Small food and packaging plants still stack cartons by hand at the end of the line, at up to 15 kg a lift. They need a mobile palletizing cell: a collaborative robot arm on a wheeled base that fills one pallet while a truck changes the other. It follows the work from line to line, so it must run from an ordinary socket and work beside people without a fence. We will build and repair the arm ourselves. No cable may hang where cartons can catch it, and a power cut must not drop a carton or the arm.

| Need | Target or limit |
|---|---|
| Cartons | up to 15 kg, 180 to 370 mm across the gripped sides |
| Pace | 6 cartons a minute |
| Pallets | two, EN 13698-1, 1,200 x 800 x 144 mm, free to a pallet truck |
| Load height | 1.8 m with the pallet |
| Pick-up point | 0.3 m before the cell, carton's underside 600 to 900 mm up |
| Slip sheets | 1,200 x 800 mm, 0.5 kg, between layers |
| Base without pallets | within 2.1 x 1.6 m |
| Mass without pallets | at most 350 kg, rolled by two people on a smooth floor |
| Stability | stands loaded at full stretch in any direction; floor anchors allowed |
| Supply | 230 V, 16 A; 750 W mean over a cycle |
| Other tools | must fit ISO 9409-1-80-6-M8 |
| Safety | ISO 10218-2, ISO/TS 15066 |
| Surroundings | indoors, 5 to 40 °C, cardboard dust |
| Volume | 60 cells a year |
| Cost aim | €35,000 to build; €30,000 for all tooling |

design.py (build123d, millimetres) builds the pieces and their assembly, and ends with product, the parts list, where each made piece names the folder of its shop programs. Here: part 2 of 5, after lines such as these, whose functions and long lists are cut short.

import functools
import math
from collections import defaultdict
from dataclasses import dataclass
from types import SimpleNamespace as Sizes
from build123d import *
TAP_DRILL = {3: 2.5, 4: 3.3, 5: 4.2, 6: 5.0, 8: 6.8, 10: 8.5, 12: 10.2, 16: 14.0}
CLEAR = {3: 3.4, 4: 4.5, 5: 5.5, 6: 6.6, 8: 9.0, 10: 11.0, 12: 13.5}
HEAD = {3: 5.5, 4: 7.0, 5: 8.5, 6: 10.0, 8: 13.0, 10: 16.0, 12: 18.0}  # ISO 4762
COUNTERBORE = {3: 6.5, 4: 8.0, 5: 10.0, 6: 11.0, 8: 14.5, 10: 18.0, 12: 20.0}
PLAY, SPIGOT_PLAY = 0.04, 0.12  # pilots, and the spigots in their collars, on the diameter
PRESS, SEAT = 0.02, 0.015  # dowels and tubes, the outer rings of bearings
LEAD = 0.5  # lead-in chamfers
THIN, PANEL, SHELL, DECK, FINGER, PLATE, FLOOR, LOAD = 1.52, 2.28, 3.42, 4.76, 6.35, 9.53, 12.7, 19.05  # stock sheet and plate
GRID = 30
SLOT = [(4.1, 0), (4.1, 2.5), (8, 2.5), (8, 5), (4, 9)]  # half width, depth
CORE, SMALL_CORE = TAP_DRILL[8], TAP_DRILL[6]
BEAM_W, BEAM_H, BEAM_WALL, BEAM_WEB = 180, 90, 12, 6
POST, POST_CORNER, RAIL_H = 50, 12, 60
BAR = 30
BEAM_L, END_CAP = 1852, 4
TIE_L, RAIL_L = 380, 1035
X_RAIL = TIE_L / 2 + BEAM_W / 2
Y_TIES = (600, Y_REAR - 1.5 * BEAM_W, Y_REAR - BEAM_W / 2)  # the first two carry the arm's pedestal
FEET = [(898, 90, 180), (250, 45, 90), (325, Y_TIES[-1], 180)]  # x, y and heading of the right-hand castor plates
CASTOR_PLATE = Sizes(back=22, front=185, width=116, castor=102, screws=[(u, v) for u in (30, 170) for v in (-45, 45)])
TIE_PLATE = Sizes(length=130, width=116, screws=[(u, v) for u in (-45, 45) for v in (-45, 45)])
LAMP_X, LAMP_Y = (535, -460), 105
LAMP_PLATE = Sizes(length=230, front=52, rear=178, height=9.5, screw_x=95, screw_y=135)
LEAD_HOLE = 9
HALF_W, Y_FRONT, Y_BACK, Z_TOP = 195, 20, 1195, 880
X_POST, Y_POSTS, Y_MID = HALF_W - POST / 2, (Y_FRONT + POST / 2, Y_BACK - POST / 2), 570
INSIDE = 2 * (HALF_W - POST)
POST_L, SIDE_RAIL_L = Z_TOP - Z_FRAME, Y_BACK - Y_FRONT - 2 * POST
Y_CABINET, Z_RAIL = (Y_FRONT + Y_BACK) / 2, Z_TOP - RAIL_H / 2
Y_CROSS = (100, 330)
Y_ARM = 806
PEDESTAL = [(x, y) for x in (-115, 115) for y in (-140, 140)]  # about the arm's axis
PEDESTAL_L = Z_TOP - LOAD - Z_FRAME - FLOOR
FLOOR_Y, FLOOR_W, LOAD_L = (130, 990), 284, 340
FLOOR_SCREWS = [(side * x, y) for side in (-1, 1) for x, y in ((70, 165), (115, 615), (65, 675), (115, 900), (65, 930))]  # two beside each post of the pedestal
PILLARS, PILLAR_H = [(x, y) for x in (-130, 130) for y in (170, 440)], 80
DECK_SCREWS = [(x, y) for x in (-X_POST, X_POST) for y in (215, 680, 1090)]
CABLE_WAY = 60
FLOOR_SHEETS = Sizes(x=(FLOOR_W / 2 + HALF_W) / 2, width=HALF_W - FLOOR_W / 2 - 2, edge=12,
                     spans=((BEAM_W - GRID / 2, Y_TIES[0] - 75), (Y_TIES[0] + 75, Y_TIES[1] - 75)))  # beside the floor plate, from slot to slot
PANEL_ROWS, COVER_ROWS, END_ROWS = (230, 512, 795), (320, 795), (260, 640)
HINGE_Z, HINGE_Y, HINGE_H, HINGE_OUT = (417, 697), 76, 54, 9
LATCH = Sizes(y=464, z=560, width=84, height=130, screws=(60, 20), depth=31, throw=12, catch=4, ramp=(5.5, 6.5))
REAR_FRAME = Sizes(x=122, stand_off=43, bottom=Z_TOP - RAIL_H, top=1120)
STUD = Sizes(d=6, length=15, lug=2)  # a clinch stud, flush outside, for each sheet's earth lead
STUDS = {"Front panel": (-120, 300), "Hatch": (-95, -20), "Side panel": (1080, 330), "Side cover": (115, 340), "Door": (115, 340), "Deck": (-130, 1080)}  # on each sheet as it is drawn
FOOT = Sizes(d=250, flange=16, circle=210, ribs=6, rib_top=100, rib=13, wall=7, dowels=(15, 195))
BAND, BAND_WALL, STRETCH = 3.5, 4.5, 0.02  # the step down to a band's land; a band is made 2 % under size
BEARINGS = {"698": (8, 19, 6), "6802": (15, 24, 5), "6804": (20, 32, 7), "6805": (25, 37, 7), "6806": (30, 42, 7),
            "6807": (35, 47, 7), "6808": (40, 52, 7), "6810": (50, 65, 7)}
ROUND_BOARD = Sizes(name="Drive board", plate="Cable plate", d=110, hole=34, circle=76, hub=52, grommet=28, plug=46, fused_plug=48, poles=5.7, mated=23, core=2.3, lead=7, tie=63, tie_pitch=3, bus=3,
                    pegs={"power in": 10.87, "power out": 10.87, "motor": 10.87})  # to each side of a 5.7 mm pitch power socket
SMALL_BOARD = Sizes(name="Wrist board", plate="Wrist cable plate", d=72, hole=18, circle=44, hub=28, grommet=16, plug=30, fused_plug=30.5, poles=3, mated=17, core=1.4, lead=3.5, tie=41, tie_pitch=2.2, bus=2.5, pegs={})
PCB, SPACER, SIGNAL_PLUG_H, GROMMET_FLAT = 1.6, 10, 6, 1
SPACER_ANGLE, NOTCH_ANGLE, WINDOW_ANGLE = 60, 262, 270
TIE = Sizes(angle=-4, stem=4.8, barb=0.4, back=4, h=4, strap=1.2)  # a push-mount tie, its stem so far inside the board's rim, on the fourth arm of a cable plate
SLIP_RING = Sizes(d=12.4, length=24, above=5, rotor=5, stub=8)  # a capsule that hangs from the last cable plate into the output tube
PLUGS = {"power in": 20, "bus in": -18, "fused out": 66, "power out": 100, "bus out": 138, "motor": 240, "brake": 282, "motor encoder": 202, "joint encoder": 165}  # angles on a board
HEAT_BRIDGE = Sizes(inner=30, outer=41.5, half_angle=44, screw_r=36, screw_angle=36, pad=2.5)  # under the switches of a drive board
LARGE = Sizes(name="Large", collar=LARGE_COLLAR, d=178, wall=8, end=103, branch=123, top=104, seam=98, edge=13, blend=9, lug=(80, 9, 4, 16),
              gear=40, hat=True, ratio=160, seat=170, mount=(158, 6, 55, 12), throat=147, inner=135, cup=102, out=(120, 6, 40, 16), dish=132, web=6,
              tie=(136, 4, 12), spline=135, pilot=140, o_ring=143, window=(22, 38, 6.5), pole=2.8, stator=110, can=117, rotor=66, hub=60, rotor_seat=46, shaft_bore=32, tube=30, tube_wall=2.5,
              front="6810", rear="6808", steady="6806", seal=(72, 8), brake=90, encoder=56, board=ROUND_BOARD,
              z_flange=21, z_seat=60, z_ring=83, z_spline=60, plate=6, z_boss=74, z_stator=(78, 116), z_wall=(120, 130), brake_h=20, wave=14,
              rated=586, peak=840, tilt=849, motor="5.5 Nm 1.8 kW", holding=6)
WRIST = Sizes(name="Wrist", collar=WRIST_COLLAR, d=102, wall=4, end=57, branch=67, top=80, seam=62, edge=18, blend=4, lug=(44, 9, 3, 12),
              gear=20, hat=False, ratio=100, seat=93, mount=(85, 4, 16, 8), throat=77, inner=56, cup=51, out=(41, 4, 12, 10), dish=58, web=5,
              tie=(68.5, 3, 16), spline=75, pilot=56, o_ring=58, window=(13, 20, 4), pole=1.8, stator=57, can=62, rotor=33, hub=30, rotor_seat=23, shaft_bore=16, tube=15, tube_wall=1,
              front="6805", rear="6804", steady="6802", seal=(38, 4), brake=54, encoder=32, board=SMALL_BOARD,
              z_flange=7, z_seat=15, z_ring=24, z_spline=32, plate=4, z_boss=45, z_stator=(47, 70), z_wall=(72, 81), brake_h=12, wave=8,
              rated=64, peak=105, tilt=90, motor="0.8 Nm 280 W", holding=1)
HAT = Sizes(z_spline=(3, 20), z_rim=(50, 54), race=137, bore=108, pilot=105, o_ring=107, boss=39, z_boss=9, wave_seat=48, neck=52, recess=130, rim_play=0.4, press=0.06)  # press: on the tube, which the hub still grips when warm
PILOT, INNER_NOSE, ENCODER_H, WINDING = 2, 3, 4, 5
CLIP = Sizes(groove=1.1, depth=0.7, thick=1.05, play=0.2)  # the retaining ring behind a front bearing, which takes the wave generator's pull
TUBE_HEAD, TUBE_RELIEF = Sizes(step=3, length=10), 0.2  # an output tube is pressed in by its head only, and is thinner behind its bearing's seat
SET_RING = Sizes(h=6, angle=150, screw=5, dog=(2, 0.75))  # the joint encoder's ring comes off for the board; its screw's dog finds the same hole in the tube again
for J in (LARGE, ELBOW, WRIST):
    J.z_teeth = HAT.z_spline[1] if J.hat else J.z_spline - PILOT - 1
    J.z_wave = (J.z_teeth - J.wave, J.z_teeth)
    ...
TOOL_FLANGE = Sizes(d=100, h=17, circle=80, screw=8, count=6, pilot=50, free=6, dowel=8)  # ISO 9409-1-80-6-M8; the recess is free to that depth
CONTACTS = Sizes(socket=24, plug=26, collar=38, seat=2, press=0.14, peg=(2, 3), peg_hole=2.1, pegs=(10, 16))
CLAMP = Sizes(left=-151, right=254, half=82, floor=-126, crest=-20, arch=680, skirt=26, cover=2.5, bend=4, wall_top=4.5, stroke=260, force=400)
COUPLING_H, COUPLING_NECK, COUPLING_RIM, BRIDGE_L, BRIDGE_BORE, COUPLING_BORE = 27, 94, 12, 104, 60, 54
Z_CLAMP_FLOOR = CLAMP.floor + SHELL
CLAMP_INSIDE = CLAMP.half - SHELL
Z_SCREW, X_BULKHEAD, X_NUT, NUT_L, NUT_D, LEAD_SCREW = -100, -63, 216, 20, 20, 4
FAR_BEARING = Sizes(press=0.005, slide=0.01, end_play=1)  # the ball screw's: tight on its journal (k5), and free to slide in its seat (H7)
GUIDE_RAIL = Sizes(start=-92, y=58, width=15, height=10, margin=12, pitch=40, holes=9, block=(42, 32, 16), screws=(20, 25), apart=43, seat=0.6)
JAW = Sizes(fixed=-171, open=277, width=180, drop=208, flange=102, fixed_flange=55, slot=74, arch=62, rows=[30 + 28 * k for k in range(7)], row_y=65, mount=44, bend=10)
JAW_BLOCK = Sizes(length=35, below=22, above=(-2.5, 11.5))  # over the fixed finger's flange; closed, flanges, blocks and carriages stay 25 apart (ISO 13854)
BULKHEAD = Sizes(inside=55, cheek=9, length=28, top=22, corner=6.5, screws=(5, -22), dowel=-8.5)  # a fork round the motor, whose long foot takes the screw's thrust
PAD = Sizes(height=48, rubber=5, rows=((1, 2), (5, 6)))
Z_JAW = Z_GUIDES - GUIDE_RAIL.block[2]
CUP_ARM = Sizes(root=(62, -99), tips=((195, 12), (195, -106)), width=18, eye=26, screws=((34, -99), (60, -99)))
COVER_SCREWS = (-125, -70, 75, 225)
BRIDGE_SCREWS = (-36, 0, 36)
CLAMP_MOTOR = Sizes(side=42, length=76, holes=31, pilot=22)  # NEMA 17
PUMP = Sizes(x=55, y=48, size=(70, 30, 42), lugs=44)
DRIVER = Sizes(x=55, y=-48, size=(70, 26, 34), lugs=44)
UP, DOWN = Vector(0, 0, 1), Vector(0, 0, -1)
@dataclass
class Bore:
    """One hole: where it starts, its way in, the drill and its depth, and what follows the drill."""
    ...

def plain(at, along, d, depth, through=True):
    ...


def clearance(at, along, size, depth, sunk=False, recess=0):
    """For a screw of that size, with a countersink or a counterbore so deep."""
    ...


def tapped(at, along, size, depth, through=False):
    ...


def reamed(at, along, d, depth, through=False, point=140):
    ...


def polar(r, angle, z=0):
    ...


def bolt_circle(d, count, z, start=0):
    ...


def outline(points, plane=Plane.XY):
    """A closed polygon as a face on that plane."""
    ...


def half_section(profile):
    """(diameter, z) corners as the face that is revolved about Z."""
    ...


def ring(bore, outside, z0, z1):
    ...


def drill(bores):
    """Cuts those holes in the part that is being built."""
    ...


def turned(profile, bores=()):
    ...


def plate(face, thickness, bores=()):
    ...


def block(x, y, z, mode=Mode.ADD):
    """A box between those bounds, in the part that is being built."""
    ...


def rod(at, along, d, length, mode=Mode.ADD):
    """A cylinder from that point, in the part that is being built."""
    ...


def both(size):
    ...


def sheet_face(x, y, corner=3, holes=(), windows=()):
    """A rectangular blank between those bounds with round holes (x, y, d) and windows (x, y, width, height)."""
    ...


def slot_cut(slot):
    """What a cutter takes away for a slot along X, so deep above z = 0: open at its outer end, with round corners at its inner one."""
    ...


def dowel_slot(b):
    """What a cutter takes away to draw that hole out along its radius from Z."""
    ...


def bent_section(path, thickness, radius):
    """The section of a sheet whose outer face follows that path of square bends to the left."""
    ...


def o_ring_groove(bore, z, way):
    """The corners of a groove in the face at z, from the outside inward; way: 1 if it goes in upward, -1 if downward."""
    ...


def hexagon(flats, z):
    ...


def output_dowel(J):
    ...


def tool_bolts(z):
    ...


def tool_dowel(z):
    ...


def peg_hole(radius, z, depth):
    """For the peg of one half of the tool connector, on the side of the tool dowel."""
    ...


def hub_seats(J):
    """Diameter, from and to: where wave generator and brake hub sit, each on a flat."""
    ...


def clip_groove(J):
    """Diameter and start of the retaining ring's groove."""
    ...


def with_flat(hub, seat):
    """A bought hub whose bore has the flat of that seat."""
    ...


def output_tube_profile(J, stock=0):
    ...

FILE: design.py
def dog_hole(J):
    return reamed(polar(J.stem / 2, SET_RING.angle, J.tube_l - SET_RING.h / 2), -polar(1, SET_RING.angle), SET_RING.dog[0] + PRESS, J.tube_wall + 0.2, through=True)


def output_tube(J):
    return turned(output_tube_profile(J), [dog_hole(J)])


def tie_holes(J, z):
    return [clearance(p, DOWN, J.tie[1], J.plate) for p in bolt_circle(J.tie[0], 6, z + J.plate, 30)]


def adapter_plate_profile(J):
    """On a hat-type gear it has a rim, which the mounting screws squeeze between gear and housing."""
    z, face, seat = J.z_spline, J.z_spline + J.plate, BEARINGS[J.front][1]
    pilot, nose, rim, z_stop = J.pilot - PLAY, J.z_gear - PILOT + 0.5, J.seat - HAT.rim_play, J.z_seal + J.seal[1]
    outside, recess = ([(rim, J.z_gear, 0.3), (rim, z, LEAD)], [(HAT.recess, J.z_seal), (HAT.recess, nose)]) if J.hat else ([], [])
    return [(pilot, nose, 0.3), (pilot, J.z_gear), *outside, (J.flange, z), (J.flange, face, 0.3), (J.stator - PLAY, face), (J.stator - PLAY, face + PILOT, LEAD), (seat + 10, face + PILOT),
            (seat + 10, J.z_boss, LEAD), (seat - SEAT, J.z_boss, 0.3), (seat - SEAT, J.z_front), (seat - 4, J.z_front), (seat - 4, z_stop), (J.seal[0], z_stop),
            (J.seal[0], J.z_seal, LEAD), *recess]


def mount_ways(J, z, depth):
    circle, size, _, count = J.mount
    return [clearance(p, UP, size, depth) for p in bolt_circle(circle, count, z, 180 / count)]


def rim_screws(J):
    """They hold the adapter plate on a hat-type gear until the cartridge is bolted in."""
    return [clearance(p, DOWN, 3, J.z_spline - J.z_gear, sunk=True) for p in bolt_circle(J.mount[0], 4, J.z_spline)]


def adapter_plate_holes(J):
    if not J.hat:
        return tie_holes(J, J.z_spline)
    ties = [tapped(b.at, DOWN, J.tie[1], J.tie[2] - J.plate + 1.5) for b in tie_holes(J, J.z_spline)]
    return ties + mount_ways(J, J.z_gear, J.z_spline - J.z_gear) + rim_screws(J)


def adapter_plate(J):
    return turned(adapter_plate_profile(J), adapter_plate_holes(J))


def tube_seat(J, press=PRESS):
    """The bore for an output tube's head, and its shoulder, from the inside outward."""
    seat, z_stop = J.tube + TUBE_HEAD.step - press, TUBE_HEAD.length - INNER_NOSE
    return [(J.tube + 0.6, z_stop), (seat, z_stop), (seat, -INNER_NOSE, LEAD)]


def output_hub_profile():
    J, face, pilot = LARGE, HAT.z_spline[0], HAT.pilot - PLAY
    return [(J.inner, -INNER_NOSE, LEAD), (J.inner, face, 0.3), (pilot, face), (pilot, face + PILOT - 0.5, 0.3), (HAT.boss, face + PILOT - 0.5), (HAT.boss, HAT.z_boss, LEAD),
            (J.tube + 0.6, HAT.z_boss), *tube_seat(J, HAT.press)]


def hub_screws():
    """They hold the hub on the circular spline until the output flange is bolted on."""
    circle, _, _, count = LARGE.out
    return [clearance(p, UP, 4, INNER_NOSE + HAT.z_spline[0], sunk=True) for p in bolt_circle(circle, 4, -INNER_NOSE, 45 + 180 / count)]


def output_hub_holes():
    (circle, size, _, count), thick = LARGE.out, INNER_NOSE + HAT.z_spline[0]
    return [clearance(p, UP, size, thick) for p in bolt_circle(circle, count, -INNER_NOSE)] + hub_screws()


def hub_dowel():
    return plain(output_dowel(LARGE), UP, 4 + PRESS, INNER_NOSE + HAT.z_spline[0])


def make_output_hub():
    """Closes a hat-type gear at its output, and carries the output tube. Its pilot centres it, and the gear's dowel clocks it in a slot."""
    with BuildPart() as hub:
        add(turned(output_hub_profile(), output_hub_holes()))
        add(dowel_slot(hub_dowel()), mode=Mode.SUBTRACT)
    return hub.part


def stator_carrier_profile(J):
    z, (inner, outer), seat = J.z_spline + J.plate, J.z_wall, BEARINGS[J.rear][1]
    stack = J.z_stator[1] - WINDING
    return [(J.flange, z), (J.flange, z + J.plate, LEAD), (J.can, z + J.plate), (J.can, outer, 1), (J.boss - PLAY, outer), (J.boss - PLAY, outer + PILOT - 0.5, 0.3), (seat - 4, outer + PILOT - 0.5),
            (seat - 4, outer - 2), (seat - SEAT, outer - 2), (seat - SEAT, inner, 0.3), (J.stator - 3, inner), (J.stator - 3, stack), (J.stator, stack), (J.stator, z, LEAD)]


def stator_carrier_holes(J):
    wall = J.z_wall[1] - J.z_wall[0]
    return tie_holes(J, J.z_spline + J.plate) + [tapped(p, DOWN, 3, wall, through=True) for p in bolt_circle(J.board.circle, 3, J.z_wall[1])]


def lead_window(J):
    """A notch through rear wall and can, down to the stator's stack. The motor's lead goes through it plug first as the stator slides in, and stays in sight."""
    width, inner, corner = J.window
    return Sizes(width=width, inner=inner, outer=J.can / 2, corner=corner, depth=J.z_wall[1] - J.z_stator[1] + WINDING + 2)


def stator_carrier(J):
    with BuildPart() as carrier:
        add(turned(stator_carrier_profile(J), stator_carrier_holes(J)))
        add(Rot(Z=WINDOW_ANGLE) * Pos(0, 0, J.z_wall[1] - lead_window(J).depth) * slot_cut(lead_window(J)), mode=Mode.SUBTRACT)
    return carrier.part


def spacer_points(B, z=0):
    return bolt_circle(B.circle, 3, z, SPACER_ANGLE)


def drive_board(B):
    pegs = [polar(B.plug - 2.3, PLUGS[name], PCB) + polar(side * aside, PLUGS[name] + 90) for name, aside in B.pegs.items() for side in (-1, 1)]
    with BuildPart() as board:
        add(turned(ring(B.hole, B.d, 0, PCB), [plain(p, DOWN, 3.2, PCB) for p in spacer_points(B, PCB)] + [plain(p, DOWN, 3, PCB) for p in pegs]))
        with BuildSketch():
            with PolarLocations(lead_notch(B)[0] + B.lead, 1, NOTCH_ANGLE):
                SlotCenterToCenter(2 * B.lead, lead_notch(B)[1])
        extrude(amount=PCB, mode=Mode.SUBTRACT)
    return board.part


def lead_notch(B):
    """The motor's leads pass the board inside its rim: the radius at which they lie, and their notch's width."""
    return (B.d - B.lead) / 2, B.lead + 0.5


def sector_face(inner, outer, half_angle):
    """Part of a ring, on the side of the motor's plug."""
    with BuildSketch() as face:
        Circle(outer)
        Circle(inner, mode=Mode.SUBTRACT)
        add(outline([(0, 0), *(tuple(polar(2 * outer, PLUGS["motor"] + k * half_angle))[:2] for k in (-1, 0, 1))]), mode=Mode.INTERSECT)
    return face.face()


def heat_bridge_face():
    face = sector_face(HEAT_BRIDGE.inner, HEAT_BRIDGE.outer, HEAT_BRIDGE.half_angle)
    return face.fillet_2d(1.5, face.vertices())


def heat_bridge_holes(z=PLATE):
    return [clearance(polar(HEAT_BRIDGE.screw_r, PLUGS["motor"] + side * HEAT_BRIDGE.screw_angle, z), DOWN, 3, PLATE, sunk=True) for side in (-1, 1)]


def make_heat_bridge():
    """Leads the heat of a board's switches down to the brake's body, and so through the stator carrier into the housing."""
    return plate(heat_bridge_face(), PLATE, heat_bridge_holes())


def make_gap_pad():
    return plate(heat_bridge_face(), HEAT_BRIDGE.pad)


def spider_face(B, hole):
    """A hub with three arms to the spacers."""
    with BuildSketch() as face:
        Circle(B.hub / 2)
        with PolarLocations(B.circle / 4, 3, SPACER_ANGLE):
            SlotCenterToCenter(B.circle / 2, 8)
        Circle(hole / 2, mode=Mode.SUBTRACT)
        with Locations(*spacer_points(B)):
            Circle(CLEAR[3] / 2, mode=Mode.SUBTRACT)
    return face.face()


def grommet_hole(B):
    """With two flats, so that the harness cannot turn its grommet."""
    with BuildSketch() as hole:
        Circle(B.grommet / 2)
        Rectangle(B.grommet - 2 * GROMMET_FLAT, B.grommet, mode=Mode.INTERSECT)
    return hole.face()


def cable_plate_face(B):
    """The fourth arm carries the harness tie."""
    stem = polar(B.d / 2 - TIE.back, TIE.angle)
    with BuildSketch() as face:
        add(spider_face(B, B.grommet / 2))
        add(grommet_hole(B), mode=Mode.SUBTRACT)
        with Locations((stem + polar(B.hub / 2, TIE.angle)) / 2):
            SlotCenterToCenter(stem.length - B.hub / 2, 2 * TIE.back, rotation=TIE.angle)
        with Locations(stem):
            Circle(TIE.stem / 2 + 0.1, mode=Mode.SUBTRACT)
    return face.face()


def cable_plate(B):
    return plate(cable_plate_face(B), THIN)


# ======================================================================== Arm: the bought parts of a cartridge
def race(d, middle):
    """The crossed rollers' V between the two rings of the output bearing."""
    return [(d, middle - 3), (d + 6, middle), (d, middle + 3)]


def outer_race(J):
    circle, size, *_ = J.mount
    body, bore = circle - HEAD[size] - 2, J.inner + 0.2
    profile = [(bore, 2), (body, 2), (body, J.z_flange), (J.seat - PLAY, J.z_flange), (J.seat - PLAY, J.z_seat, LEAD), (bore, J.z_seat), *race(bore, J.z_seat / 2 + 1)[::-1]]
    return turned(profile, mount_ways(J, J.z_flange, J.z_seat - J.z_flange))


def inner_race_holes(J):
    circle, size, length, count = J.out
    return [tapped(p, UP, size, length - J.web + 2.5) for p in bolt_circle(circle, count, -INNER_NOSE)] + [reamed(output_dowel(J), UP, 4, 7)]


def inner_race(J):
    return turned([(J.inner, -INNER_NOSE, LEAD), *race(J.inner, J.z_seat / 2 + 1), (J.inner, J.z_seat), (J.tube + 0.6, J.z_seat), *tube_seat(J)], inner_race_holes(J))


def circular_spline_holes(J):
    return [tapped(p, DOWN, J.tie[1], J.tie[2] - 2 * J.plate + 2) for p in bolt_circle(J.tie[0], 6, J.z_spline, 30)]


def circular_spline(J):
    teeth = J.z_spline - PILOT
    profile = [(J.inner + 4, J.z_seat), (J.spline, J.z_seat), (J.spline, J.z_spline), *o_ring_groove(J.o_ring, J.z_spline, -1), (J.pilot, J.z_spline), (J.pilot, teeth), (J.cup + 0.4, teeth),
               (J.cup + 0.4, J.z_wave[0]), (J.cup + 8, J.z_wave[0]), (J.cup + 8, J.z_seat + 1), (J.inner + 4, J.z_seat + 1)]
    return turned(profile, circular_spline_holes(J))


def flexspline(J):
    z = J.z_seat
    return turned([(J.tube + 2, z), (J.cup, z, 1), (J.cup, J.z_wave[1]), (J.cup - 2, J.z_wave[1]), (J.cup - 2, z + 1.5), (0.7 * J.cup, z + 1.5), (0.66 * J.cup, z + 4), (J.tube + 2, z + 4)])


Z_HAT_ROLLERS = (LARGE.z_flange + HAT.z_rim[0]) / 2


def hat_outer_threads():
    return [tapped((b.at.X, b.at.Y, HAT.z_rim[0]), DOWN, 3, 6) for b in rim_screws(LARGE)]


def make_hat_outer_race():
    J, bore, top = LARGE, HAT.race + 0.2, HAT.z_rim[0]
    profile = [(bore, J.z_flange), (J.seat - PLAY, J.z_flange), (J.seat - PLAY, top), (bore, top), *race(bore, Z_HAT_ROLLERS)[::-1]]
    return turned(profile, mount_ways(J, J.z_flange, top - J.z_flange) + hat_outer_threads())


def hat_inner_threads():
    (circle, size, length, count), z = LARGE.out, HAT.z_spline[1]
    return [tapped(p, UP, size, length - LARGE.web - INNER_NOSE - z + 2.5) for p in bolt_circle(circle, count, z)]


def make_hat_inner_race():
    z, top = HAT.z_spline[1], HAT.z_rim[0] - 1
    return turned([(HAT.bore, z), (HAT.race, z), *race(HAT.race, Z_HAT_ROLLERS), (HAT.race, top), (HAT.bore, top)], hat_inner_threads())


def hat_spline_holes():
    (circle, size, _, count), (z, top), pin = LARGE.out, HAT.z_spline, output_dowel(LARGE)
    return [clearance(p, UP, size, top - z) for p in bolt_circle(circle, count, z)] + [tapped((b.at.X, b.at.Y, z), UP, 4, 8) for b in hub_screws()] + [reamed((pin.X, pin.Y, z), UP, 4, 9)]


def make_hat_circular_spline():
    J, (z, top) = LARGE, HAT.z_spline
    return turned([(J.cup + 0.4, top), (J.spline, top), (J.spline, z), *o_ring_groove(HAT.o_ring, z, 1), (HAT.pilot, z), (HAT.pilot, z + PILOT), (J.cup + 0.4, z + PILOT)], hat_spline_holes())


def make_hat_flexspline():
    J, (z, top) = LARGE, HAT.z_rim
    profile = [(J.cup, J.z_wave[0]), (J.cup, z), (J.seat - HAT.rim_play, z), (J.seat - HAT.rim_play, top), *o_ring_groove(J.o_ring, top, -1), (J.pilot, top), (J.pilot, z + 1), (J.cup - 2, z + 1, 1), (J.cup - 2, J.z_wave[0])]
    return turned(profile, mount_ways(J, z, top - z) + [clearance((b.at.X, b.at.Y, top), DOWN, 3, top - z) for b in rim_screws(J)])


def wave_generator(J):
    return with_flat(turned(ring(J.wave_seat, J.cup - 2.2, *J.z_wave)), hub_seats(J)[0])


def shaft_seal(J):
    outside, width = J.seal
    return turned([(outside, 0), (outside, width), (J.hub + 1.5, width), (J.hub - 0.2, width / 2 - 0.3), (J.hub - 0.2, width / 2 - 0.8), (J.hub + 2, width / 2 - 1), (J.hub + 3, width - 1.2), (outside - 2.4, width - 1.2), (outside - 2.4, 0)])


def retaining_ring(J):
    bore, outside, _ = BEARINGS[J.front]
    return turned(ring(clip_groove(J)[0] + CLIP.play, bore + 0.3 * (outside - bore), 0, CLIP.thick))


def stator(J):
    (z0, z1), bore, coil = J.z_stator, J.rotor + 1, J.stator - 8
    return turned([(bore + 4, z0), (coil, z0, 1.5), (coil, z0 + WINDING), (J.stator - PLAY, z0 + WINDING), (J.stator - PLAY, z1 - WINDING), (coil, z1 - WINDING), (coil, z1, 1.5), (bore + 4, z1),
                   (bore + 4, z1 - WINDING), (bore, z1 - WINDING), (bore, z0 + WINDING), (bore + 4, z0 + WINDING)])


def rotor(J):
    return turned(ring(J.rotor_seat, J.rotor, J.z_stator[0] + WINDING, J.z_stator[1] - WINDING))


def brake_screw(J):
    """A brake screw's length, and how deep its head lies in the brake."""
    length = 20 if J.brake_h > 15 else 14
    return length, J.brake_h - length + 6


def brake_holes(J):
    return ([clearance(p, DOWN, 3, J.brake_h, recess=brake_screw(J)[1]) for p in bolt_circle(J.board.circle, 3, J.z_brake)]
            + [tapped(p, DOWN, 3, 7) for p in spacer_points(J.board, J.z_brake)]
            + [tapped(b.at, DOWN, 3, 6) for b in heat_bridge_holes(J.z_brake) if J.board is ROUND_BOARD])


def brake(J):
    z, disc, hub = J.z_wall[1], J.board.circle - 9, J.brake_seat + 7
    profile = [(J.boss, z), (J.brake, z), (J.brake, J.z_brake, LEAD), (hub, J.z_brake), (hub, z + 7.1), (disc, z + 7.1), (disc, z + 3.9), (hub, z + 3.9), (hub, z + PILOT), (J.boss, z + PILOT)]
    return turned(profile, brake_holes(J))


def brake_disc(J):
    z, disc, hub = J.z_wall[1], J.board.circle - 10, J.brake_seat + 6
    profile = [(J.brake_seat, z + PILOT), (hub, z + PILOT), (hub, z + 4), (disc, z + 4), (disc, z + 7), (hub, z + 7), (hub, z + 10), (J.brake_seat + 2.4, z + 10), (J.brake_seat + 2.4, J.z_encoder), (J.brake_seat, J.z_encoder)]
    return with_flat(turned(profile), hub_seats(J)[1])


def motor_reader(J):
    with BuildPart() as reader:
        add(turned(ring(J.brake_seat + 3, J.board.circle + 9, 0, PCB), [plain(p, DOWN, CLEAR[3], PCB) for p in spacer_points(J.board, PCB)]))
        if J.board is ROUND_BOARD:
            extrude(sector_face(HEAT_BRIDGE.inner - 1, J.board.circle, HEAT_BRIDGE.half_angle + 2), PCB, dir=UP, mode=Mode.SUBTRACT)
    return reader.part


def motor_encoder_ring(J):
    return turned(ring(J.encoder_seat, J.encoder, 0, ENCODER_H))


def joint_reader(B):
    return plate(spider_face(B, B.grommet + 5), PCB)


def set_screw_hole(J):
    outside = J.board.hub - 4
    return tapped(polar(outside / 2, SET_RING.angle, SET_RING.h / 2), -polar(1, SET_RING.angle), 3, (outside - J.stem) / 2 + 0.5, through=True)


def joint_encoder_ring(J):
    return turned(ring(J.stem + PLAY, J.board.hub - 4, 0, SET_RING.h), [set_screw_hole(J)])


def lane(J, side):
    """Plus (1), minus (0) and the bus (-1) lie in a triangle about a joint's axis."""
    return polar(J.way / 6, 120 * side)


def lead_d(J, side):
    """The thickness of that lead in a joint's tube."""
    return J.pole if side >= 0 else (ROUND_BOARD if J is LARGE else SMALL_BOARD).bus


def grommet(B, holes):
    """holes: the place and size of each thing that it grips."""
    with BuildPart() as rubber:
        extrude(grommet_hole(B), THIN, dir=UP)
        rod((0, 0, 0), DOWN, B.grommet + 2, 1)
        rod((0, 0, THIN), UP, B.grommet + 4, 3)
        drill([plain(at + DOWN, UP, d, THIN + 4) for at, d in holes])
    return rubber.part


def harness_grommet(J):
    """It grips the three leads, so that their twist ends here and not in the plugs."""
    return grommet(J.board, [(lane(J, side), lead_d(J, side)) for side in (-1, 0, 1)])


def harness_tie(B):
    """A strap round the three leads, on a head with a split, barbed stem. z = 0 is the plate's top, and x runs outward from the joint's axis."""
    stem, across = B.d / 2 - TIE.back, 2 * B.tie_pitch + B.bus
    with BuildPart() as tie:
        extrude(sheet_face((stem - TIE.back, B.tie + B.bus / 2 + TIE.strap), both(across + 2 * TIE.strap), 2), TIE.h, dir=UP)
        with BuildSketch():
            with Locations((B.tie, 0)):
                SlotOverall(across, B.bus, rotation=90)
        extrude(amount=TIE.h, mode=Mode.SUBTRACT)
        add(Pos(X=stem) * turned([(0, -THIN - 3), (TIE.stem - 1, -THIN - 3), (TIE.stem + 2 * TIE.barb + 0.2, -THIN - 0.1), (TIE.stem, -THIN - 0.1), (TIE.stem, 0), (0, 0)]))
        block((stem - 1.4, stem + 1.4), both(2 * TIE.stem), (-THIN - 3, 0), Mode.SUBTRACT)
    return tie.part


def make_slip_ring():
    S = SLIP_RING
    return turned([(0, 0), (S.d, 0, LEAD), (S.d, -S.length, LEAD), (S.rotor + 0.06, -S.length), (S.rotor + 0.06, 6 - S.length), (S.rotor + 3.06, 6 - S.length), (S.rotor + 3.06, -3), (0, -3)])


def make_slip_ring_rotor():
    S = SLIP_RING
    return turned([(0, -3.1), (S.rotor + 3, -3.1), (S.rotor + 3, 6.1 - S.length), (S.rotor, 6.1 - S.length), (S.rotor, -S.length - S.stub, 0.3), (0, -S.length - S.stub)])


def make_drive_collar():
    """The rubber bush by which the output tube turns the slip ring's rotor."""
    S = SLIP_RING
    return turned([(S.rotor - 0.2, -S.length - S.stub + 1), (WRIST.way + 0.4, -S.length - S.stub + 1, 1), (WRIST.way + 0.4, -S.length - 1), (S.rotor - 0.2, -S.length - 1)])


def bush(bore, outside, length, collar):
    """A nylon bush under z = 0, with its collar above."""
    return turned([(bore, -length), (outside, -length, 0.3), (outside, 0), (collar, 0), (collar, 1), (bore, 1, 0.4)])


def cable_bush(J):
    """Where the harness twists in the output flange."""
    return bush(J.way, J.way + 2, J.web - 0.5, J.way + 6)


def hex_spacer(size, flats, length, stud):
    with BuildPart() as spacer:
        extrude(hexagon(flats, 0), length)
        rod((0, 0, 0), DOWN, size, stud)
        rod((0, 0, length), DOWN, size, min(length - 2.5, 3 * size), Mode.SUBTRACT)
    return spacer.part


# ======================================================================== Clamp
def arch_z(x, inset=0):
    """The height of the clamp's back at x, so far under its outside."""
    return CLAMP.crest - CLAMP.arch + math.sqrt((CLAMP.arch - inset) ** 2 - x * x)


def arch_face(x0, x1, inset):
    """All that lies under the arch between x0 and x1, in the plane XZ."""
    with BuildSketch(Plane.XZ) as face:
        with BuildLine():
            ThreePointArc(*[(x, arch_z(x, inset)) for x in (x0, (x0 + x1) / 2, x1)])
            Polyline((x1, arch_z(x1, inset)), (x1, CLAMP.floor - 10), (x0, CLAMP.floor - 10), (x0, arch_z(x0, inset)))
        make_face()
    return face.sketch


def coupling_profile():
    T = TOOL_FLANGE
    spigot = T.free - 0.5
    return [(T.pilot - PLAY, spigot, LEAD), (T.pilot - PLAY, 0), (T.d, 0, LEAD), (T.d, -COUPLING_RIM, LEAD), (COUPLING_NECK, -COUPLING_RIM), (COUPLING_NECK, -COUPLING_H, LEAD),
            (BRIDGE_BORE - 0.3, -COUPLING_H), (BRIDGE_BORE - 0.3, -COUPLING_H - 3, LEAD), (COUPLING_BORE, -COUPLING_H - 3), (COUPLING_BORE, -2), (CONTACTS.plug, -2, LEAD),
            (CONTACTS.plug, spigot - CONTACTS.seat, LEAD), (CONTACTS.collar, spigot - CONTACTS.seat), (CONTACTS.collar, spigot, LEAD)]


def coupling_holes():
    socket = Bore(Vector(TOOL_FLANGE.d / 2, 0, -COUPLING_RIM / 2), Vector(-1, 0, 0), TAP_DRILL[8], (TOOL_FLANGE.d - COUPLING_BORE) / 2 + 2, False, 8, 10)
    seat = TOOL_FLANGE.free - 0.5 - CONTACTS.seat
    return [clearance(p, DOWN, 8, COUPLING_H) for p in tool_bolts(0)] + [reamed(tool_dowel(0), DOWN, TOOL_FLANGE.dowel - PRESS, 11), peg_hole(CONTACTS.pegs[1], seat, seat + 2), socket]


def make_coupling():
    return turned(coupling_profile(), coupling_holes())


def make_coupling_ring():
    return turned(ring(round(COUPLING_NECK * (1 - STRETCH)), TOOL_FLANGE.d, -COUPLING_RIM - 6, -COUPLING_RIM))


def make_flange_socket():
    """The arm's half of the tool connector, as high as the screw heads beside it"""
    shank, high = WRIST.way + 2 + CONTACTS.press, WRIST.out[1]
    with BuildPart() as socket:
        add(turned([(WRIST.way - 2, 0.5 - WRIST.web), (shank, 0.5 - WRIST.web, 0.3), (shank, 0), (CONTACTS.socket, 0), (CONTACTS.socket, high, LEAD), (0, high), (0, 0), (WRIST.way - 2, 0)]))
        rod(polar(CONTACTS.pegs[0], 180), DOWN, *CONTACTS.peg)
    return socket.part


def make_clamp_plug():
    """The clamp's half, whose spring contacts meet the other as the flange is bolted up"""
    d, collar, top = CONTACTS.plug + CONTACTS.press, CONTACTS.collar - 0.4, TOOL_FLANGE.free
    seat = top - 0.5 - CONTACTS.seat
    with BuildPart() as body:
        add(turned([(0, -4), (d, -4, LEAD), (d, seat), (collar, seat), (collar, top - 1), (d - 6, top - 1), (d - 6, top), (0, top)]))
        rod(polar(CONTACTS.pegs[1], 180, seat), DOWN, *CONTACTS.peg)
    return body.part


def make_tool_socket():
    return turned([(0, -7), (8, -7), (8, 0), (11, 0), (11, 12, 1), (7, 12), (7, 6), (0, 6)])


Z_BRIDGE = -COUPLING_H - PLATE


def bridge_face():
    return sheet_face(both(BRIDGE_L), both(2 * CLAMP_INSIDE), 2, [(0, 0, BRIDGE_BORE)])


def bridge_holes():
    return ([clearance(p, DOWN, 8, PLATE) for p in tool_bolts(PLATE)]
            + [tapped((x, side * CLAMP_INSIDE, PLATE / 2), (0, -side, 0), 4, 11) for x in BRIDGE_SCREWS for side in (-1, 1)])


def make_bridge():
    return plate(bridge_face(), PLATE, bridge_holes())


X_ENDS = (CLAMP.left + PLATE / 2, CLAMP.right - PLATE / 2)
END_FEET, END_DOWELS, FOOT_PIN = (-24, 24), (-36, 36), Sizes(d=4, length=8, depth=5)
CHEEKS = both(BULKHEAD.inside + BULKHEAD.cheek)
SHELL_PATH = [(-CLAMP.half, 0), (-CLAMP.half, CLAMP.floor), (CLAMP.half, CLAMP.floor), (CLAMP.half, 0)]
X_FIXED, X_CARRIAGES = CLAMP.left + JAW_BLOCK.length / 2, (JAW.open - JAW.mount, JAW.open - JAW.mount - GUIDE_RAIL.apart)


def end_screw_z(x):
    return arch_z(x) - 17


def rail_points():
    return [GUIDE_RAIL.start + GUIDE_RAIL.margin + GUIDE_RAIL.pitch * k for k in range(GUIDE_RAIL.holes)]


def rail_seat():
    """Milled after bending, together with the dowel holes for bulkhead and bearing. It is wider than its rail on the outer side; y: its middle."""
    R, spare, corner = GUIDE_RAIL, 1, 6.5
    return Sizes(width=R.width + spare, y=R.y + spare / 2, inner=R.start - corner - 1, outer=CLAMP.right, depth=R.seat, corner=corner)


def bulkhead_feet(xs):
    return [(X_BULKHEAD + x, y) for x in xs for y in CHEEKS]


def lug_pair(unit):
    return [(unit.x + side * unit.lugs, unit.y) for side in (-1, 1)]


def shell_slot():
    """The way of the nut block through the floor, too narrow for a finger: x, y, length, width."""
    return X_NUT + (NUT_L - CLAMP.stroke) / 2, 0, CLAMP.stroke + NUT_L + 4, TONGUE.width + 1


def shell_side_screws(size, x_z):
    return [clearance((x, side * CLAMP.half, z), (0, -side, 0), size, SHELL, sunk=True) for side in (-1, 1) for x, z in x_z]

def shell_holes():
    """By what they fasten."""
    below = lambda x, y: (x, y, CLAMP.floor)
    return {"bridge": shell_side_screws(4, [(x, Z_BRIDGE + PLATE / 2) for x in BRIDGE_SCREWS]),
            "end sides": shell_side_screws(3, [(x, end_screw_z(x)) for x in X_ENDS]),
            "end feet": [clearance(below(x, y), UP, 4, SHELL) for x in X_ENDS for y in END_FEET],
            "bulkhead": [clearance(below(x, y), UP, 4, SHELL) for x, y in bulkhead_feet(BULKHEAD.screws)],
            "dowels": [reamed(below(x, y), UP, FOOT_PIN.d + PRESS, SHELL, through=True) for x, y in bulkhead_feet([BULKHEAD.dowel]) + [(X_ENDS[1], y) for y in END_DOWELS]],
            "blocks": [clearance((X_FIXED + x, side * GUIDE_RAIL.y, Z_CLAMP_FLOOR), DOWN, 5, SHELL) for x in JAW_BLOCK.above for side in (-1, 1)],
            "rails": [clearance((x, side * GUIDE_RAIL.y, Z_CLAMP_FLOOR), DOWN, 4, SHELL) for x in rail_points() for side in (-1, 1)],
            "key ways": [plain(p, UP, 8, SHELL) for p in tool_bolts(CLAMP.floor)],  # to the flange's screws, so that the clamp comes off whole
            "units": [tapped(below(x, y), UP, 3, SHELL, through=True) for unit in (PUMP, DRIVER) for x, y in lug_pair(unit)],
            "covers": [tapped((x, side * CLAMP.half, arch_z(x) - 17), (0, -side, 0), 3, SHELL, through=True) for x in COVER_SCREWS for side in (-1, 1)]}


def clamp_channel():
    """The shell as it is cut and bent."""
    C = CLAMP
    with BuildPart() as shell:
        extrude(Plane.YZ.offset(C.left) * bent_section(SHELL_PATH, SHELL, C.bend), C.right - C.left, dir=(1, 0, 0))
        extrude(arch_face(C.left - 1, C.right + 1, C.wall_top), C.half + 1, both=True, mode=Mode.INTERSECT)
        x, y, length, width = shell_slot()
        with BuildSketch(Plane.XY.offset(C.floor)):
            with Locations((x, y)):
                RectangleRounded(length, width, 2)
        extrude(amount=SHELL, mode=Mode.SUBTRACT)
    return shell.part


def make_clamp_shell():
    with BuildPart() as shell:
        add(clamp_channel())
        add([Pos(0, side * rail_seat().y, CLAMP.floor) * slot_cut(rail_seat()) for side in (-1, 1)], mode=Mode.SUBTRACT)
        drill([b for group in shell_holes().values() for b in group])
    return shell.part


def end_plate_face(x, holes=()):
    """Across the clamp: its x is the clamp's y, its y the clamp's z."""
    top = min(arch_z(x - PLATE / 2, CLAMP.wall_top), arch_z(x + PLATE / 2, CLAMP.wall_top))
    return sheet_face(both(2 * CLAMP_INSIDE), (Z_CLAMP_FLOOR, round(top - 0.5)), CLAMP.bend + 1, holes)


def end_plate_holes(x):
    return ([tapped((y, Z_CLAMP_FLOOR, PLATE / 2), (0, 1, 0), 4, 10) for y in END_FEET]
            + [tapped((side * CLAMP_INSIDE, end_screw_z(x), PLATE / 2), (-side, 0, 0), 3, 10.5) for side in (-1, 1)])


HOSE_WAYS = [(-47, -78), (47, -78)]


def cup_end_holes():
    return (end_plate_holes(X_ENDS[0]) + [tapped((side * y, z, 0), UP, 5, PLATE, through=True) for y, z in CUP_ARM.screws for side in (-1, 1)])


def cup_end_face():
    return end_plate_face(X_ENDS[0], [(y, z, 11) for y, z in HOSE_WAYS])


def make_cup_end_plate():
    return plate(cup_end_face(), PLATE, cup_end_holes())


def bearing_end_holes():
    return end_plate_holes(X_ENDS[1]) + [reamed((y, Z_CLAMP_FLOOR, PLATE / 2), (0, 1, 0), FOOT_PIN.d - PRESS, FOOT_PIN.depth) for y in END_DOWELS]


def bearing_seat():
    """Diameter and depth: the blind seat in which the screw's bearing floats, and the relief behind its inner ring. The motor alone takes the thrust."""
    _, outside, width = BEARINGS["698"]
    return [(outside + FAR_BEARING.slide, width + FAR_BEARING.end_play), (outside - 3, width + 2)]


def make_bearing_end_plate():
    with BuildPart() as end:
        add(plate(end_plate_face(X_ENDS[1]), PLATE, bearing_end_holes()))
        (seat, depth), (relief, floor) = bearing_seat()
        add(Pos(Y=Z_SCREW) * turned([(0, 0), (seat + 2 * LEAD, 0), (seat, LEAD), (seat, depth), (relief, depth), (relief, floor), (0, floor)]), mode=Mode.SUBTRACT)
    return end.part


def motor_screw_points():
    half = CLAMP_MOTOR.holes / 2
    return [(y, Z_SCREW + z) for y in (-half, half) for z in (-half, half)]


def cradle(width, mode=Mode.SUBTRACT):
    """An upright slot with a round floor about the ball screw, in the sketch that is being built."""
    with Locations((0, Z_SCREW + 20)):
        SlotCenterToCenter(40, width, rotation=90, mode=mode)


def bulkhead_face():
    """Seen from above, in the clamp's frame."""
    B, inner = BULKHEAD, BULKHEAD.inside / 2
    half = [(PLATE, inner + B.cheek), (-B.length, inner + B.cheek), (-B.length, inner), (0, inner)]
    with BuildSketch() as face:
        add(outline([(X_BULKHEAD + x, y) for x, y in half + [(x, -y) for x, y in half[::-1]]]))
        fillet([v for v in face.vertices() if abs(v.X - X_BULKHEAD) > 1], 2)
        fillet([v for v in face.vertices() if abs(v.X - X_BULKHEAD) < 1], B.corner)
    return face.face()


def bulkhead_holes():
    return ([clearance((X_BULKHEAD + PLATE, y, z), (-1, 0, 0), 3, PLATE) for y, z in motor_screw_points()]
            + [tapped((x, y, Z_CLAMP_FLOOR), UP, 4, 10) for x, y in bulkhead_feet(BULKHEAD.screws)]
            + [reamed((x, y, Z_CLAMP_FLOOR), UP, FOOT_PIN.d - PRESS, FOOT_PIN.depth) for x, y in bulkhead_feet([BULKHEAD.dowel])])


def make_motor_bulkhead():
    with BuildPart() as bulkhead:
        extrude(Pos(Z=Z_CLAMP_FLOOR) * bulkhead_face(), Z_SCREW + BULKHEAD.top - Z_CLAMP_FLOOR, dir=UP)
        with BuildSketch(Plane.YZ.offset(X_BULKHEAD)):
            cradle(CLAMP_MOTOR.pilot + PLAY, Mode.ADD)
        extrude(amount=PLATE, mode=Mode.SUBTRACT)
        drill(bulkhead_holes())
    return bulkhead.part


NUT_SCREWS, TONGUE_SCREWS, TONGUE = (-15, 15), (5, 15), Sizes(width=8, shoulder=Z_CLAMP_FLOOR + 5)


def nut_block_face():
    tongue, shoulder = TONGUE.width / 2, TONGUE.shoulder
    with BuildSketch() as face:
        add(outline([(-tongue, Z_JAW), (tongue, Z_JAW), (tongue, shoulder), (20, shoulder), (20, Z_SCREW + 8), (-20, Z_SCREW + 8), (-20, shoulder), (-tongue, shoulder)]))
        fillet([v for v in face.vertices() if v.Y > Z_JAW + 1], 4.2)
        cradle(NUT_D + PLAY)
    return face.face()


def nut_block_holes():
    return [tapped((y, Z_SCREW, NUT_L), DOWN, 3, 9) for y in NUT_SCREWS] + [tapped((0, Z_JAW, x), (0, 1, 0), 4, 12) for x in TONGUE_SCREWS]


def make_nut_block():
    return plate(nut_block_face(), NUT_L, nut_block_holes())


def clamp_motor_holes():
    return [tapped((y, z - Z_SCREW, 0), DOWN, 3, 6) for y, z in motor_screw_points()]


def make_clamp_motor():
    M = CLAMP_MOTOR
    with BuildPart() as motor:
        block(both(M.side), both(M.side), (-M.length, 0))
        chamfer(motor.edges().filter_by(Axis.Z), 3)
        rod((0, 0, 0), UP, M.pilot, 2)
        revolve(half_section([(0, -50.1), (24.2, -50.1), (24.2, -9.9), (10.06, -9.9), (10.06, 2), (0, 2)]), Axis.Z, mode=Mode.SUBTRACT)
        drill(clamp_motor_holes())
    return motor.part


def make_ball_screw():
    """The motor's rotor and shaft, which is the screw."""
    end, journal = CLAMP.right - PLATE - X_BULKHEAD, BEARINGS["698"][0] + FAR_BEARING.press
    return turned([(0, -50), (24, -50), (24, -10), (10, -10), (10, end), (journal, end), (journal, end + 7, LEAD), (0, end + 7)])


def ball_nut_holes():
    return [clearance((y, 0, NUT_L + 4), DOWN, 3, 4) for y in NUT_SCREWS]


def make_ball_nut():
    with BuildPart() as ball_nut:
        rod((0, 0, 0), UP, NUT_D, NUT_L)
        with BuildSketch(Plane.XY.offset(NUT_L)):
            SlotOverall(40, 24)
        extrude(amount=4)
        drill([*ball_nut_holes(), plain((0, 0, 0), UP, 10.06, NUT_L + 4)])
    return ball_nut.part


def guide_section(play):
    """The rail with its two ball grooves, hanging under z = 0."""
    w, h = GUIDE_RAIL.width / 2 + play, GUIDE_RAIL.height + play
    side = [(w, 0), (w, -5 + play), (w - 1.5, -6.5), (w, -8 - play), (w, -h)]
    return outline([*side, *[(-y, z) for y, z in side[::-1]]], Plane.YZ)


def guide_rail_holes():
    return [tapped((x, 0, 0), DOWN, 4, 7) for x in rail_points()]


def make_guide_rail():
    with BuildPart() as rail:
        extrude(Pos(X=GUIDE_RAIL.start) * guide_section(0), CLAMP.right - GUIDE_RAIL.start, dir=(1, 0, 0))
        drill(guide_rail_holes())
    return rail.part


def carriage_holes():
    along, across = GUIDE_RAIL.screws
    return [tapped((x, y, -GUIDE_RAIL.block[2]), UP, 3, 5) for x in both(along) for y in both(across)]


def make_carriage():
    length, width, height = GUIDE_RAIL.block
    with BuildPart() as carriage:
        block(both(length), both(width), (-height, -4))
        extrude(guide_section(0.03), length, both=True, mode=Mode.SUBTRACT)
        drill(carriage_holes())
    return carriage.part


def jaw_block_holes():
    below = both(JAW_BLOCK.below)
    return [tapped((x, y, Z_JAW - CLAMP.floor), UP, 4, 8) for x in below for y in below] + [tapped((x, 0, 0), DOWN, 5, 10.5) for x in JAW_BLOCK.above]


def make_jaw_block():
    with BuildPart() as spacer:
        block(both(JAW_BLOCK.length), both(GUIDE_RAIL.block[1]), (Z_JAW - CLAMP.floor, 0))
        drill(jaw_block_holes())
    return spacer.part


def finger_path(fixed):
    return [(0, -JAW.drop), (0, 0), (-(JAW.fixed_flange if fixed else JAW.flange), 0)]


def finger_holes(fixed):
    pattern, places_x = (jaw_block_holes()[:4], [JAW.fixed - X_FIXED]) if fixed else (carriage_holes(), [x - JAW.open for x in X_CARRIAGES])
    return {"mount": [clearance((x + b.at.X, side * GUIDE_RAIL.y + b.at.Y, -FINGER), UP, b.tap, FINGER) for side in (-1, 1) for x in places_x for b in pattern],
            "nut": [] if fixed else [clearance((X_NUT + x - JAW.open, 0, -FINGER), UP, 4, FINGER) for x in TONGUE_SCREWS],
            "pads": [clearance((0, side * JAW.row_y, -z), (-1, 0, 0), 4, FINGER, sunk=True) for z in JAW.rows for side in (-1, 1)]}


def clamp_finger(fixed):
    """A forked angle; its flange lies under the guides, and its rows of holes take the pads at any height."""
    with BuildPart() as finger:
        extrude(Plane.XZ * bent_section(finger_path(fixed), FINGER, JAW.bend), JAW.width / 2, both=True)
        with BuildSketch(Plane.YZ):
            with Locations((0, -JAW.arch - JAW.drop / 2)):
                SlotOverall(JAW.drop, JAW.slot, rotation=90)
        extrude(amount=-FINGER, mode=Mode.SUBTRACT)
        drill([b for group in finger_holes(fixed).values() for b in group])
    return finger.part


def make_finger():
    return clamp_finger(False)


def make_fixed_finger():
    return clamp_finger(True)


def pad_face():
    return sheet_face(both(JAW.width), both(PAD.height))


def pad_plate_holes():
    half = (JAW.rows[1] - JAW.rows[0]) / 2
    return [tapped((side * JAW.row_y, y, 0), UP, 4, DECK, through=True) for side in (-1, 1) for y in (-half, half)]


def make_pad_plate():
    return plate(pad_face(), DECK, pad_plate_holes())


def make_pad():
    return plate(pad_face(), PAD.rubber)


def cup_arm_face():
    A = CUP_ARM
    with BuildSketch() as arm:
        for start, end, width in [(A.screws[0], A.root, A.width + 4), *((A.root, tip, A.width) for tip in A.tips)]:
            SlotCenterPoint(tuple((a + b) / 2 for a, b in zip(start, end)), end, width)
        with Locations(*A.tips):
            Circle(A.eye / 2)
        with Locations(*A.screws):
            Circle(CLEAR[5] / 2, mode=Mode.SUBTRACT)
    return arm.face()


def cup_arm_holes():
    return [tapped((*tip, 0), UP, 8, FINGER, through=True) for tip in CUP_ARM.tips]


def make_cup_arm():
    return plate(cup_arm_face(), FINGER, cup_arm_holes())


def make_suction_cup():
    """A bellows cup on a threaded stem with a push-in fitting for the hose."""
    return turned([(3, -9), (4, -9), (4, -16), (6.5, -16), (6.5, -7), (8, -7), (8, 0), (14, 0), (14, 8), (22, 9), (38, 15), (26, 21), (42, 29), (40, 30), (22, 21), (33, 15), (20, 11), (3, 11)])


def cover_holes(x0, x1):
    return [clearance((x, side * (CLAMP.half + CLAMP.cover), arch_z(x) - 17), (0, -side, 0), 3, CLAMP.cover) for x in COVER_SCREWS if x0 < x < x1 for side in (-1, 1)]


def clamp_cover(x0, x1, closed):
    """One half of the dark back, with a skirt over the shell's screws and a notch for the coupling."""
    C = CLAMP
    with BuildPart() as room:
        extrude(arch_face(x0 - 1, x1 - C.cover if closed else x1 + 1, C.cover), C.half, both=True)
        fillet(room.edges().filter_by(GeomType.CIRCLE), 2)
    with BuildPart() as cover:
        extrude(arch_face(x0, x1, 0), C.half + C.cover, both=True)
        fillet(cover.edges().filter_by(GeomType.CIRCLE) + [e for e in cover.edges().filter_by(Axis.Y) if closed and e.center().X > x1 - 1 and e.center().Z > C.floor], 5.5)
        add(room.part, mode=Mode.SUBTRACT)
        extrude(arch_face(x0 - 1, x1 + 1, C.skirt), C.half + 5, both=True, mode=Mode.SUBTRACT)
        rod((0, 0, 0), DOWN, COUPLING_NECK + 1, 40, Mode.SUBTRACT)
        drill(cover_holes(x0, x1))
    return cover.part


SHORT_COVER, LONG_COVER = (CLAMP.left, -0.2), (0.2, CLAMP.right + 0.4 + CLAMP.cover)


def make_short_cover():
    return clamp_cover(*SHORT_COVER, False)


def make_long_cover():
    return clamp_cover(*LONG_COVER, True)


def unit_holes(unit):
    return [clearance((side * unit.lugs, 0, 3), DOWN, 3, 3) for side in (-1, 1)]


def boxed_unit(unit):
    """A bought case with a lug at each end"""
    length, width, height = unit.size
    with BuildPart() as case:
        block(both(length), both(width), (2.5, height))
        fillet(case.edges().filter_by(Axis.X).group_by(Axis.Z)[-1], 6)
        block(both(2 * unit.lugs + 10), both(12), (0, 3))
        drill(unit_holes(unit))
    return case.part


# ======================================================================== Frame and cabinet: profiles
def slot_places(size):
    return [GRID * (k + 0.5) - size / 2 for k in range(size // GRID)] if size % GRID == 0 else [0]


def slotted(width, height, cores=(), core=CORE, voids=(), round_corner=0):
    """A slot profile's section, with its core holes and hollows; one corner may be well rounded."""
    slot = [(-u, -depth) for u, depth in SLOT] + [(u, -depth) for u, depth in SLOT[::-1]] + [(SLOT[0][0], 1), (-SLOT[0][0], 1)]
    with BuildSketch() as section:
        Rectangle(width, height)
        corners = section.vertices()
        for corner in corners:
            fillet([v for v in section.vertices() if v.center() == corner.center()], round_corner if round_corner and corner.X > 0 > corner.Y else 2)
        for angle, along, out in ((0, width, height), (180, width, height), (90, height, width), (270, height, width)):
            add([Rot(Z=angle) * Pos(u, out / 2) * outline(slot) for u in slot_places(along)], mode=Mode.SUBTRACT)
        for at in cores:
            with Locations(at):
                Circle(core / 2, mode=Mode.SUBTRACT)
        for x, y, w, h, r in voids:
            with Locations((x, y)):
                RectangleRounded(w, h, r, mode=Mode.SUBTRACT)
    return section.face()


BEAM_VOIDS = [(side * (BEAM_W / 2 - BEAM_WALL + BEAM_WEB / 2) / 2, 0, BEAM_W / 2 - BEAM_WALL - BEAM_WEB / 2, BEAM_H - 2 * BEAM_WALL, 4) for side in (-1, 1)]
RAIL_CORES = (-GRID / 2, GRID / 2)


@functools.cache
def beam_section():
    return slotted(BEAM_W, BEAM_H, voids=BEAM_VOIDS)


@functools.cache
def post_section():
    return slotted(POST, POST, [(0, 0)], voids=[(x, y, 10, 10, 4) for x in (-15.5, 15.5) for y in (-15.5, 15.5)], round_corner=POST_CORNER)


@functools.cache
def rail_section():
    return slotted(POST, RAIL_H, [(0, v) for v in RAIL_CORES], voids=[(0, 0, 33, 14, 4)])


@functools.cache
def bar_section():
    return slotted(BAR, BAR, [(0, 0)], SMALL_CORE)


def lying(section, length, bores=()):
    """A length of profile along X, about its middle."""
    with BuildPart() as piece:
        extrude(Plane.YZ * section, length / 2, both=True)
        drill(bores)
    return piece.part


def post_bolts(points):
    """For each post's bolt: its hole through the top wall, and the key's way through the bottom one."""
    return [b for x, y in points for b in (plain((x, y, BEAM_H / 2), DOWN, CLEAR[8], BEAM_WALL + 1), plain((x, y, -BEAM_H / 2), UP, COUNTERBORE[8], BEAM_WALL + 1))]


def stem_ways(points):
    return [Bore(Vector(x, y, -BEAM_H / 2), UP, 17.5, 32, through=False, point=118) for x, y in points]


def lead_holes():
    """Where the leads of lamps and sensors enter and leave the crossbeam"""
    ways = [*((x, 1) for x in (*LAMP_X, -20, 20)), *((x + 120, -1) for x in LAMP_X)]
    return [plain((x, LAMP_Y - BEAM_W / 2, side * BEAM_H / 2), (0, 0, -side), LEAD_HOLE, BEAM_WALL + 1) for x, side in ways]


def make_beam_bush():
    return turned([(LEAD_HOLE - 2.4, -BEAM_WALL - 1, 0.4), (LEAD_HOLE, -BEAM_WALL - 1, 0.4), (LEAD_HOLE, 0), (LEAD_HOLE - 2.4, 0, 0.4)])


def crossbeam_holes():
    middle = BEAM_W / 2
    return post_bolts([(side * X_POST, Y_POSTS[0] - middle) for side in (-1, 1)]) + stem_ways([(side * x, y - middle) for x, y, _ in FEET[:2] for side in (-1, 1)]) + lead_holes()


def make_crossbeam():
    return lying(beam_section(), BEAM_L, crossbeam_holes())


def base_rail_holes():
    return stem_ways([(FEET[2][1] - BEAM_W - RAIL_L / 2, side * (FEET[2][0] - X_RAIL)) for side in (-1, 1)])


def make_base_rail():
    return lying(beam_section(), RAIL_L, base_rail_holes())


def cross_tie_holes():
    return post_bolts([(side * X_POST, Y_TIES[0] - Y_MID + v) for side in (-1, 1) for v in RAIL_CORES])


def make_cross_tie():
    return lying(beam_section(), TIE_L, cross_tie_holes())


CORE_THREAD, SLOT_FLOOR = 23, 10


def corner_post_holes():
    z = POST_L - RAIL_H / 2
    return [tapped((0, 0, 0), UP, 8, CORE_THREAD), clearance((0, -POST / 2, z + RAIL_CORES[1]), (0, 1, 0), 8, POST, recess=SLOT_FLOOR),
            clearance((POST / 2, 0, z + RAIL_CORES[0]), (-1, 0, 0), 8, POST, recess=SLOT_FLOOR)]


def make_corner_post():
    return plate(post_section(), POST_L, corner_post_holes())


def pedestal_post_holes():
    return [tapped((0, 0, 0), UP, 8, CORE_THREAD), tapped((0, 0, PEDESTAL_L), DOWN, 8, CORE_THREAD)]


def make_pedestal_post():
    return plate(post_section(), PEDESTAL_L, pedestal_post_holes())


def rail_end_holes(length):
    return [tapped((side * length / 2, 0, v), (-side, 0, 0), 8, CORE_THREAD) for side in (-1, 1) for v in RAIL_CORES]


def side_rail_holes():
    across = [clearance((y - Y_CABINET, side * POST / 2, v), (0, -side, 0), 8, POST / 2 + 1, recess=SLOT_FLOOR) for y in Y_CROSS for v in RAIL_CORES for side in (-1, 1)]
    down = [clearance((Y_MID + v - Y_CABINET, 0, RAIL_H / 2), DOWN, 8, RAIL_H, recess=SLOT_FLOOR) for v in RAIL_CORES]
    return rail_end_holes(SIDE_RAIL_L) + across + down


def make_side_rail():
    return lying(rail_section(), SIDE_RAIL_L, side_rail_holes())


def make_cross_rail():
    return lying(rail_section(), INSIDE, rail_end_holes(INSIDE))


def make_middle_post():
    return lying(rail_section(), POST_L - RAIL_H, rail_end_holes(POST_L - RAIL_H))


REAR_POST_L, TOP_BAR_L = REAR_FRAME.top - BAR - REAR_FRAME.bottom, 2 * REAR_FRAME.x + BAR


def rear_post_holes():
    return [clearance((0, BAR / 2, RAIL_H / 2 + v), (0, -1, 0), 6, BAR, recess=SLOT_FLOOR) for v in RAIL_CORES]


def make_rear_post():
    return plate(bar_section(), REAR_POST_L, rear_post_holes())


def make_top_bar():
    return lying(bar_section(), TOP_BAR_L)


def make_stand_off():
    return turned(ring(8, 16, 0, REAR_FRAME.stand_off))


def lamp_plate_section():
    P = LAMP_PLATE
    with BuildSketch() as section:
        add(outline([(P.front, 0), (P.rear, 0), (P.rear, P.height - 2), (P.rear - 2, P.height), (P.front + 28, P.height), (P.front, 2)]))
        add(outline([(P.front + 12, 0), (LAMP_Y - 14, 0), (LAMP_Y - 14, P.height - 3), (P.front + 29, P.height - 3), (P.front + 12, 2)]), mode=Mode.SUBTRACT)
        add(outline([(P.screw_y + 12, 0), (P.rear - 6, 0), (P.rear - 6, P.height - 3), (P.screw_y + 12, P.height - 3)]), mode=Mode.SUBTRACT)
    return section.face()


def lamp_plate_holes():
    P = LAMP_PLATE
    return [clearance((side * P.screw_x, P.screw_y, P.height), DOWN, 6, P.height, sunk=True) for side in (-1, 1)] + [tapped((0, LAMP_Y, P.height), DOWN, 12, P.height, through=True)]


def make_lamp_plate():
    return lying(lamp_plate_section(), LAMP_PLATE.length, lamp_plate_holes())


# ======================================================================== Frame and cabinet: plates and panels
def castor_plate_face():
    return sheet_face((-CASTOR_PLATE.back, CASTOR_PLATE.front), both(CASTOR_PLATE.width), 6)


def castor_plate_holes():
    return [clearance((u, v, 0), UP, 6, FLOOR) for u, v in CASTOR_PLATE.screws] + [tapped((0, 0, 0), UP, 16, FLOOR, through=True), tapped((CASTOR_PLATE.castor, 0, 0), UP, 12, FLOOR, through=True)]


def make_castor_plate():
    return plate(castor_plate_face(), FLOOR, castor_plate_holes())


def tie_plate_face():
    return sheet_face(both(TIE_PLATE.length), both(TIE_PLATE.width), 6)


def tie_plate_holes():
    return [clearance((u, v, 0), UP, 6, PLATE) for u, v in TIE_PLATE.screws]


def make_tie_plate():
    return plate(tie_plate_face(), PLATE, tie_plate_holes())


def floor_plate_face():
    return sheet_face(both(FLOOR_W), FLOOR_Y, 8)


def floor_plate_holes():
    return {"frame": [clearance((x, y, FLOOR), DOWN, 6, FLOOR) for x, y in FLOOR_SCREWS],
            "pedestal": [clearance((x, Y_ARM + y, 0), UP, 8, FLOOR, sunk=True) for x, y in PEDESTAL],
            "pillars": [tapped((x, y, FLOOR), DOWN, 6, FLOOR, through=True) for x, y in PILLARS]}


def make_floor_plate():
    return plate(floor_plate_face(), FLOOR, [b for group in floor_plate_holes().values() for b in group])


def floor_sheet_face(span):
    """Closes a gap between floor plate and base rail."""
    F = FLOOR_SHEETS
    return sheet_face(both(F.width), (span[0] - F.edge, span[1] + F.edge), holes=[(0, y, CLEAR[6]) for y in span])


def make_front_floor_sheet():
    return plate(floor_sheet_face(FLOOR_SHEETS.spans[0]), THIN)


def make_rear_floor_sheet():
    return plate(floor_sheet_face(FLOOR_SHEETS.spans[1]), THIN)


def load_plate_face():
    return sheet_face(both(INSIDE - 2), both(LOAD_L), 10, [(0, 0, CABLE_WAY)])


def load_plate_holes():
    return [clearance((x, y, LOAD), DOWN, 8, LOAD) for x, y in PEDESTAL] + [tapped(p, DOWN, 12, LOAD, through=True) for p in bolt_circle(FOOT.circle, 6, LOAD)]


def make_load_plate():
    return plate(load_plate_face(), LOAD, load_plate_holes())


def stud_hole(sheet):
    return (*STUDS[sheet], STUD.d)


def deck_face():
    holes = [(0, Y_ARM, CABLE_WAY), *((x, Y_ARM + y, CLEAR[8]) for x, y in PEDESTAL), *((p.X, Y_ARM + p.Y, 14) for p in bolt_circle(FOOT.circle, 6, 0)), stud_hole("Deck")]
    return sheet_face(both(2 * HALF_W), (Y_FRONT, Y_BACK), POST_CORNER, holes)


def deck_holes():
    return [clearance((x, y, DECK), DOWN, 5, DECK, sunk=True) for x, y in DECK_SCREWS]


def make_deck():
    return plate(deck_face(), DECK, deck_holes())


# The side sheets are drawn with the cell's y as x and its z as y.
PANEL_SCREWS = [(y, z) for y in (Y_MID + RAIL_CORES[1], Y_POSTS[1]) for z in PANEL_ROWS]
COVER_SCREW_POINTS = [(y, z) for y in (Y_POSTS[0], Y_MID + RAIL_CORES[0]) for z in COVER_ROWS]
HINGE_ROWS, HINGE_LEAF_SCREW = (-14, 14), 24
DOOR_SCREWS = [(HINGE_Y + HINGE_LEAF_SCREW, z + v) for z in HINGE_Z for v in HINGE_ROWS]
LATCH_SCREWS = [(LATCH.screws[0], side * LATCH.screws[1]) for side in (-1, 1)]
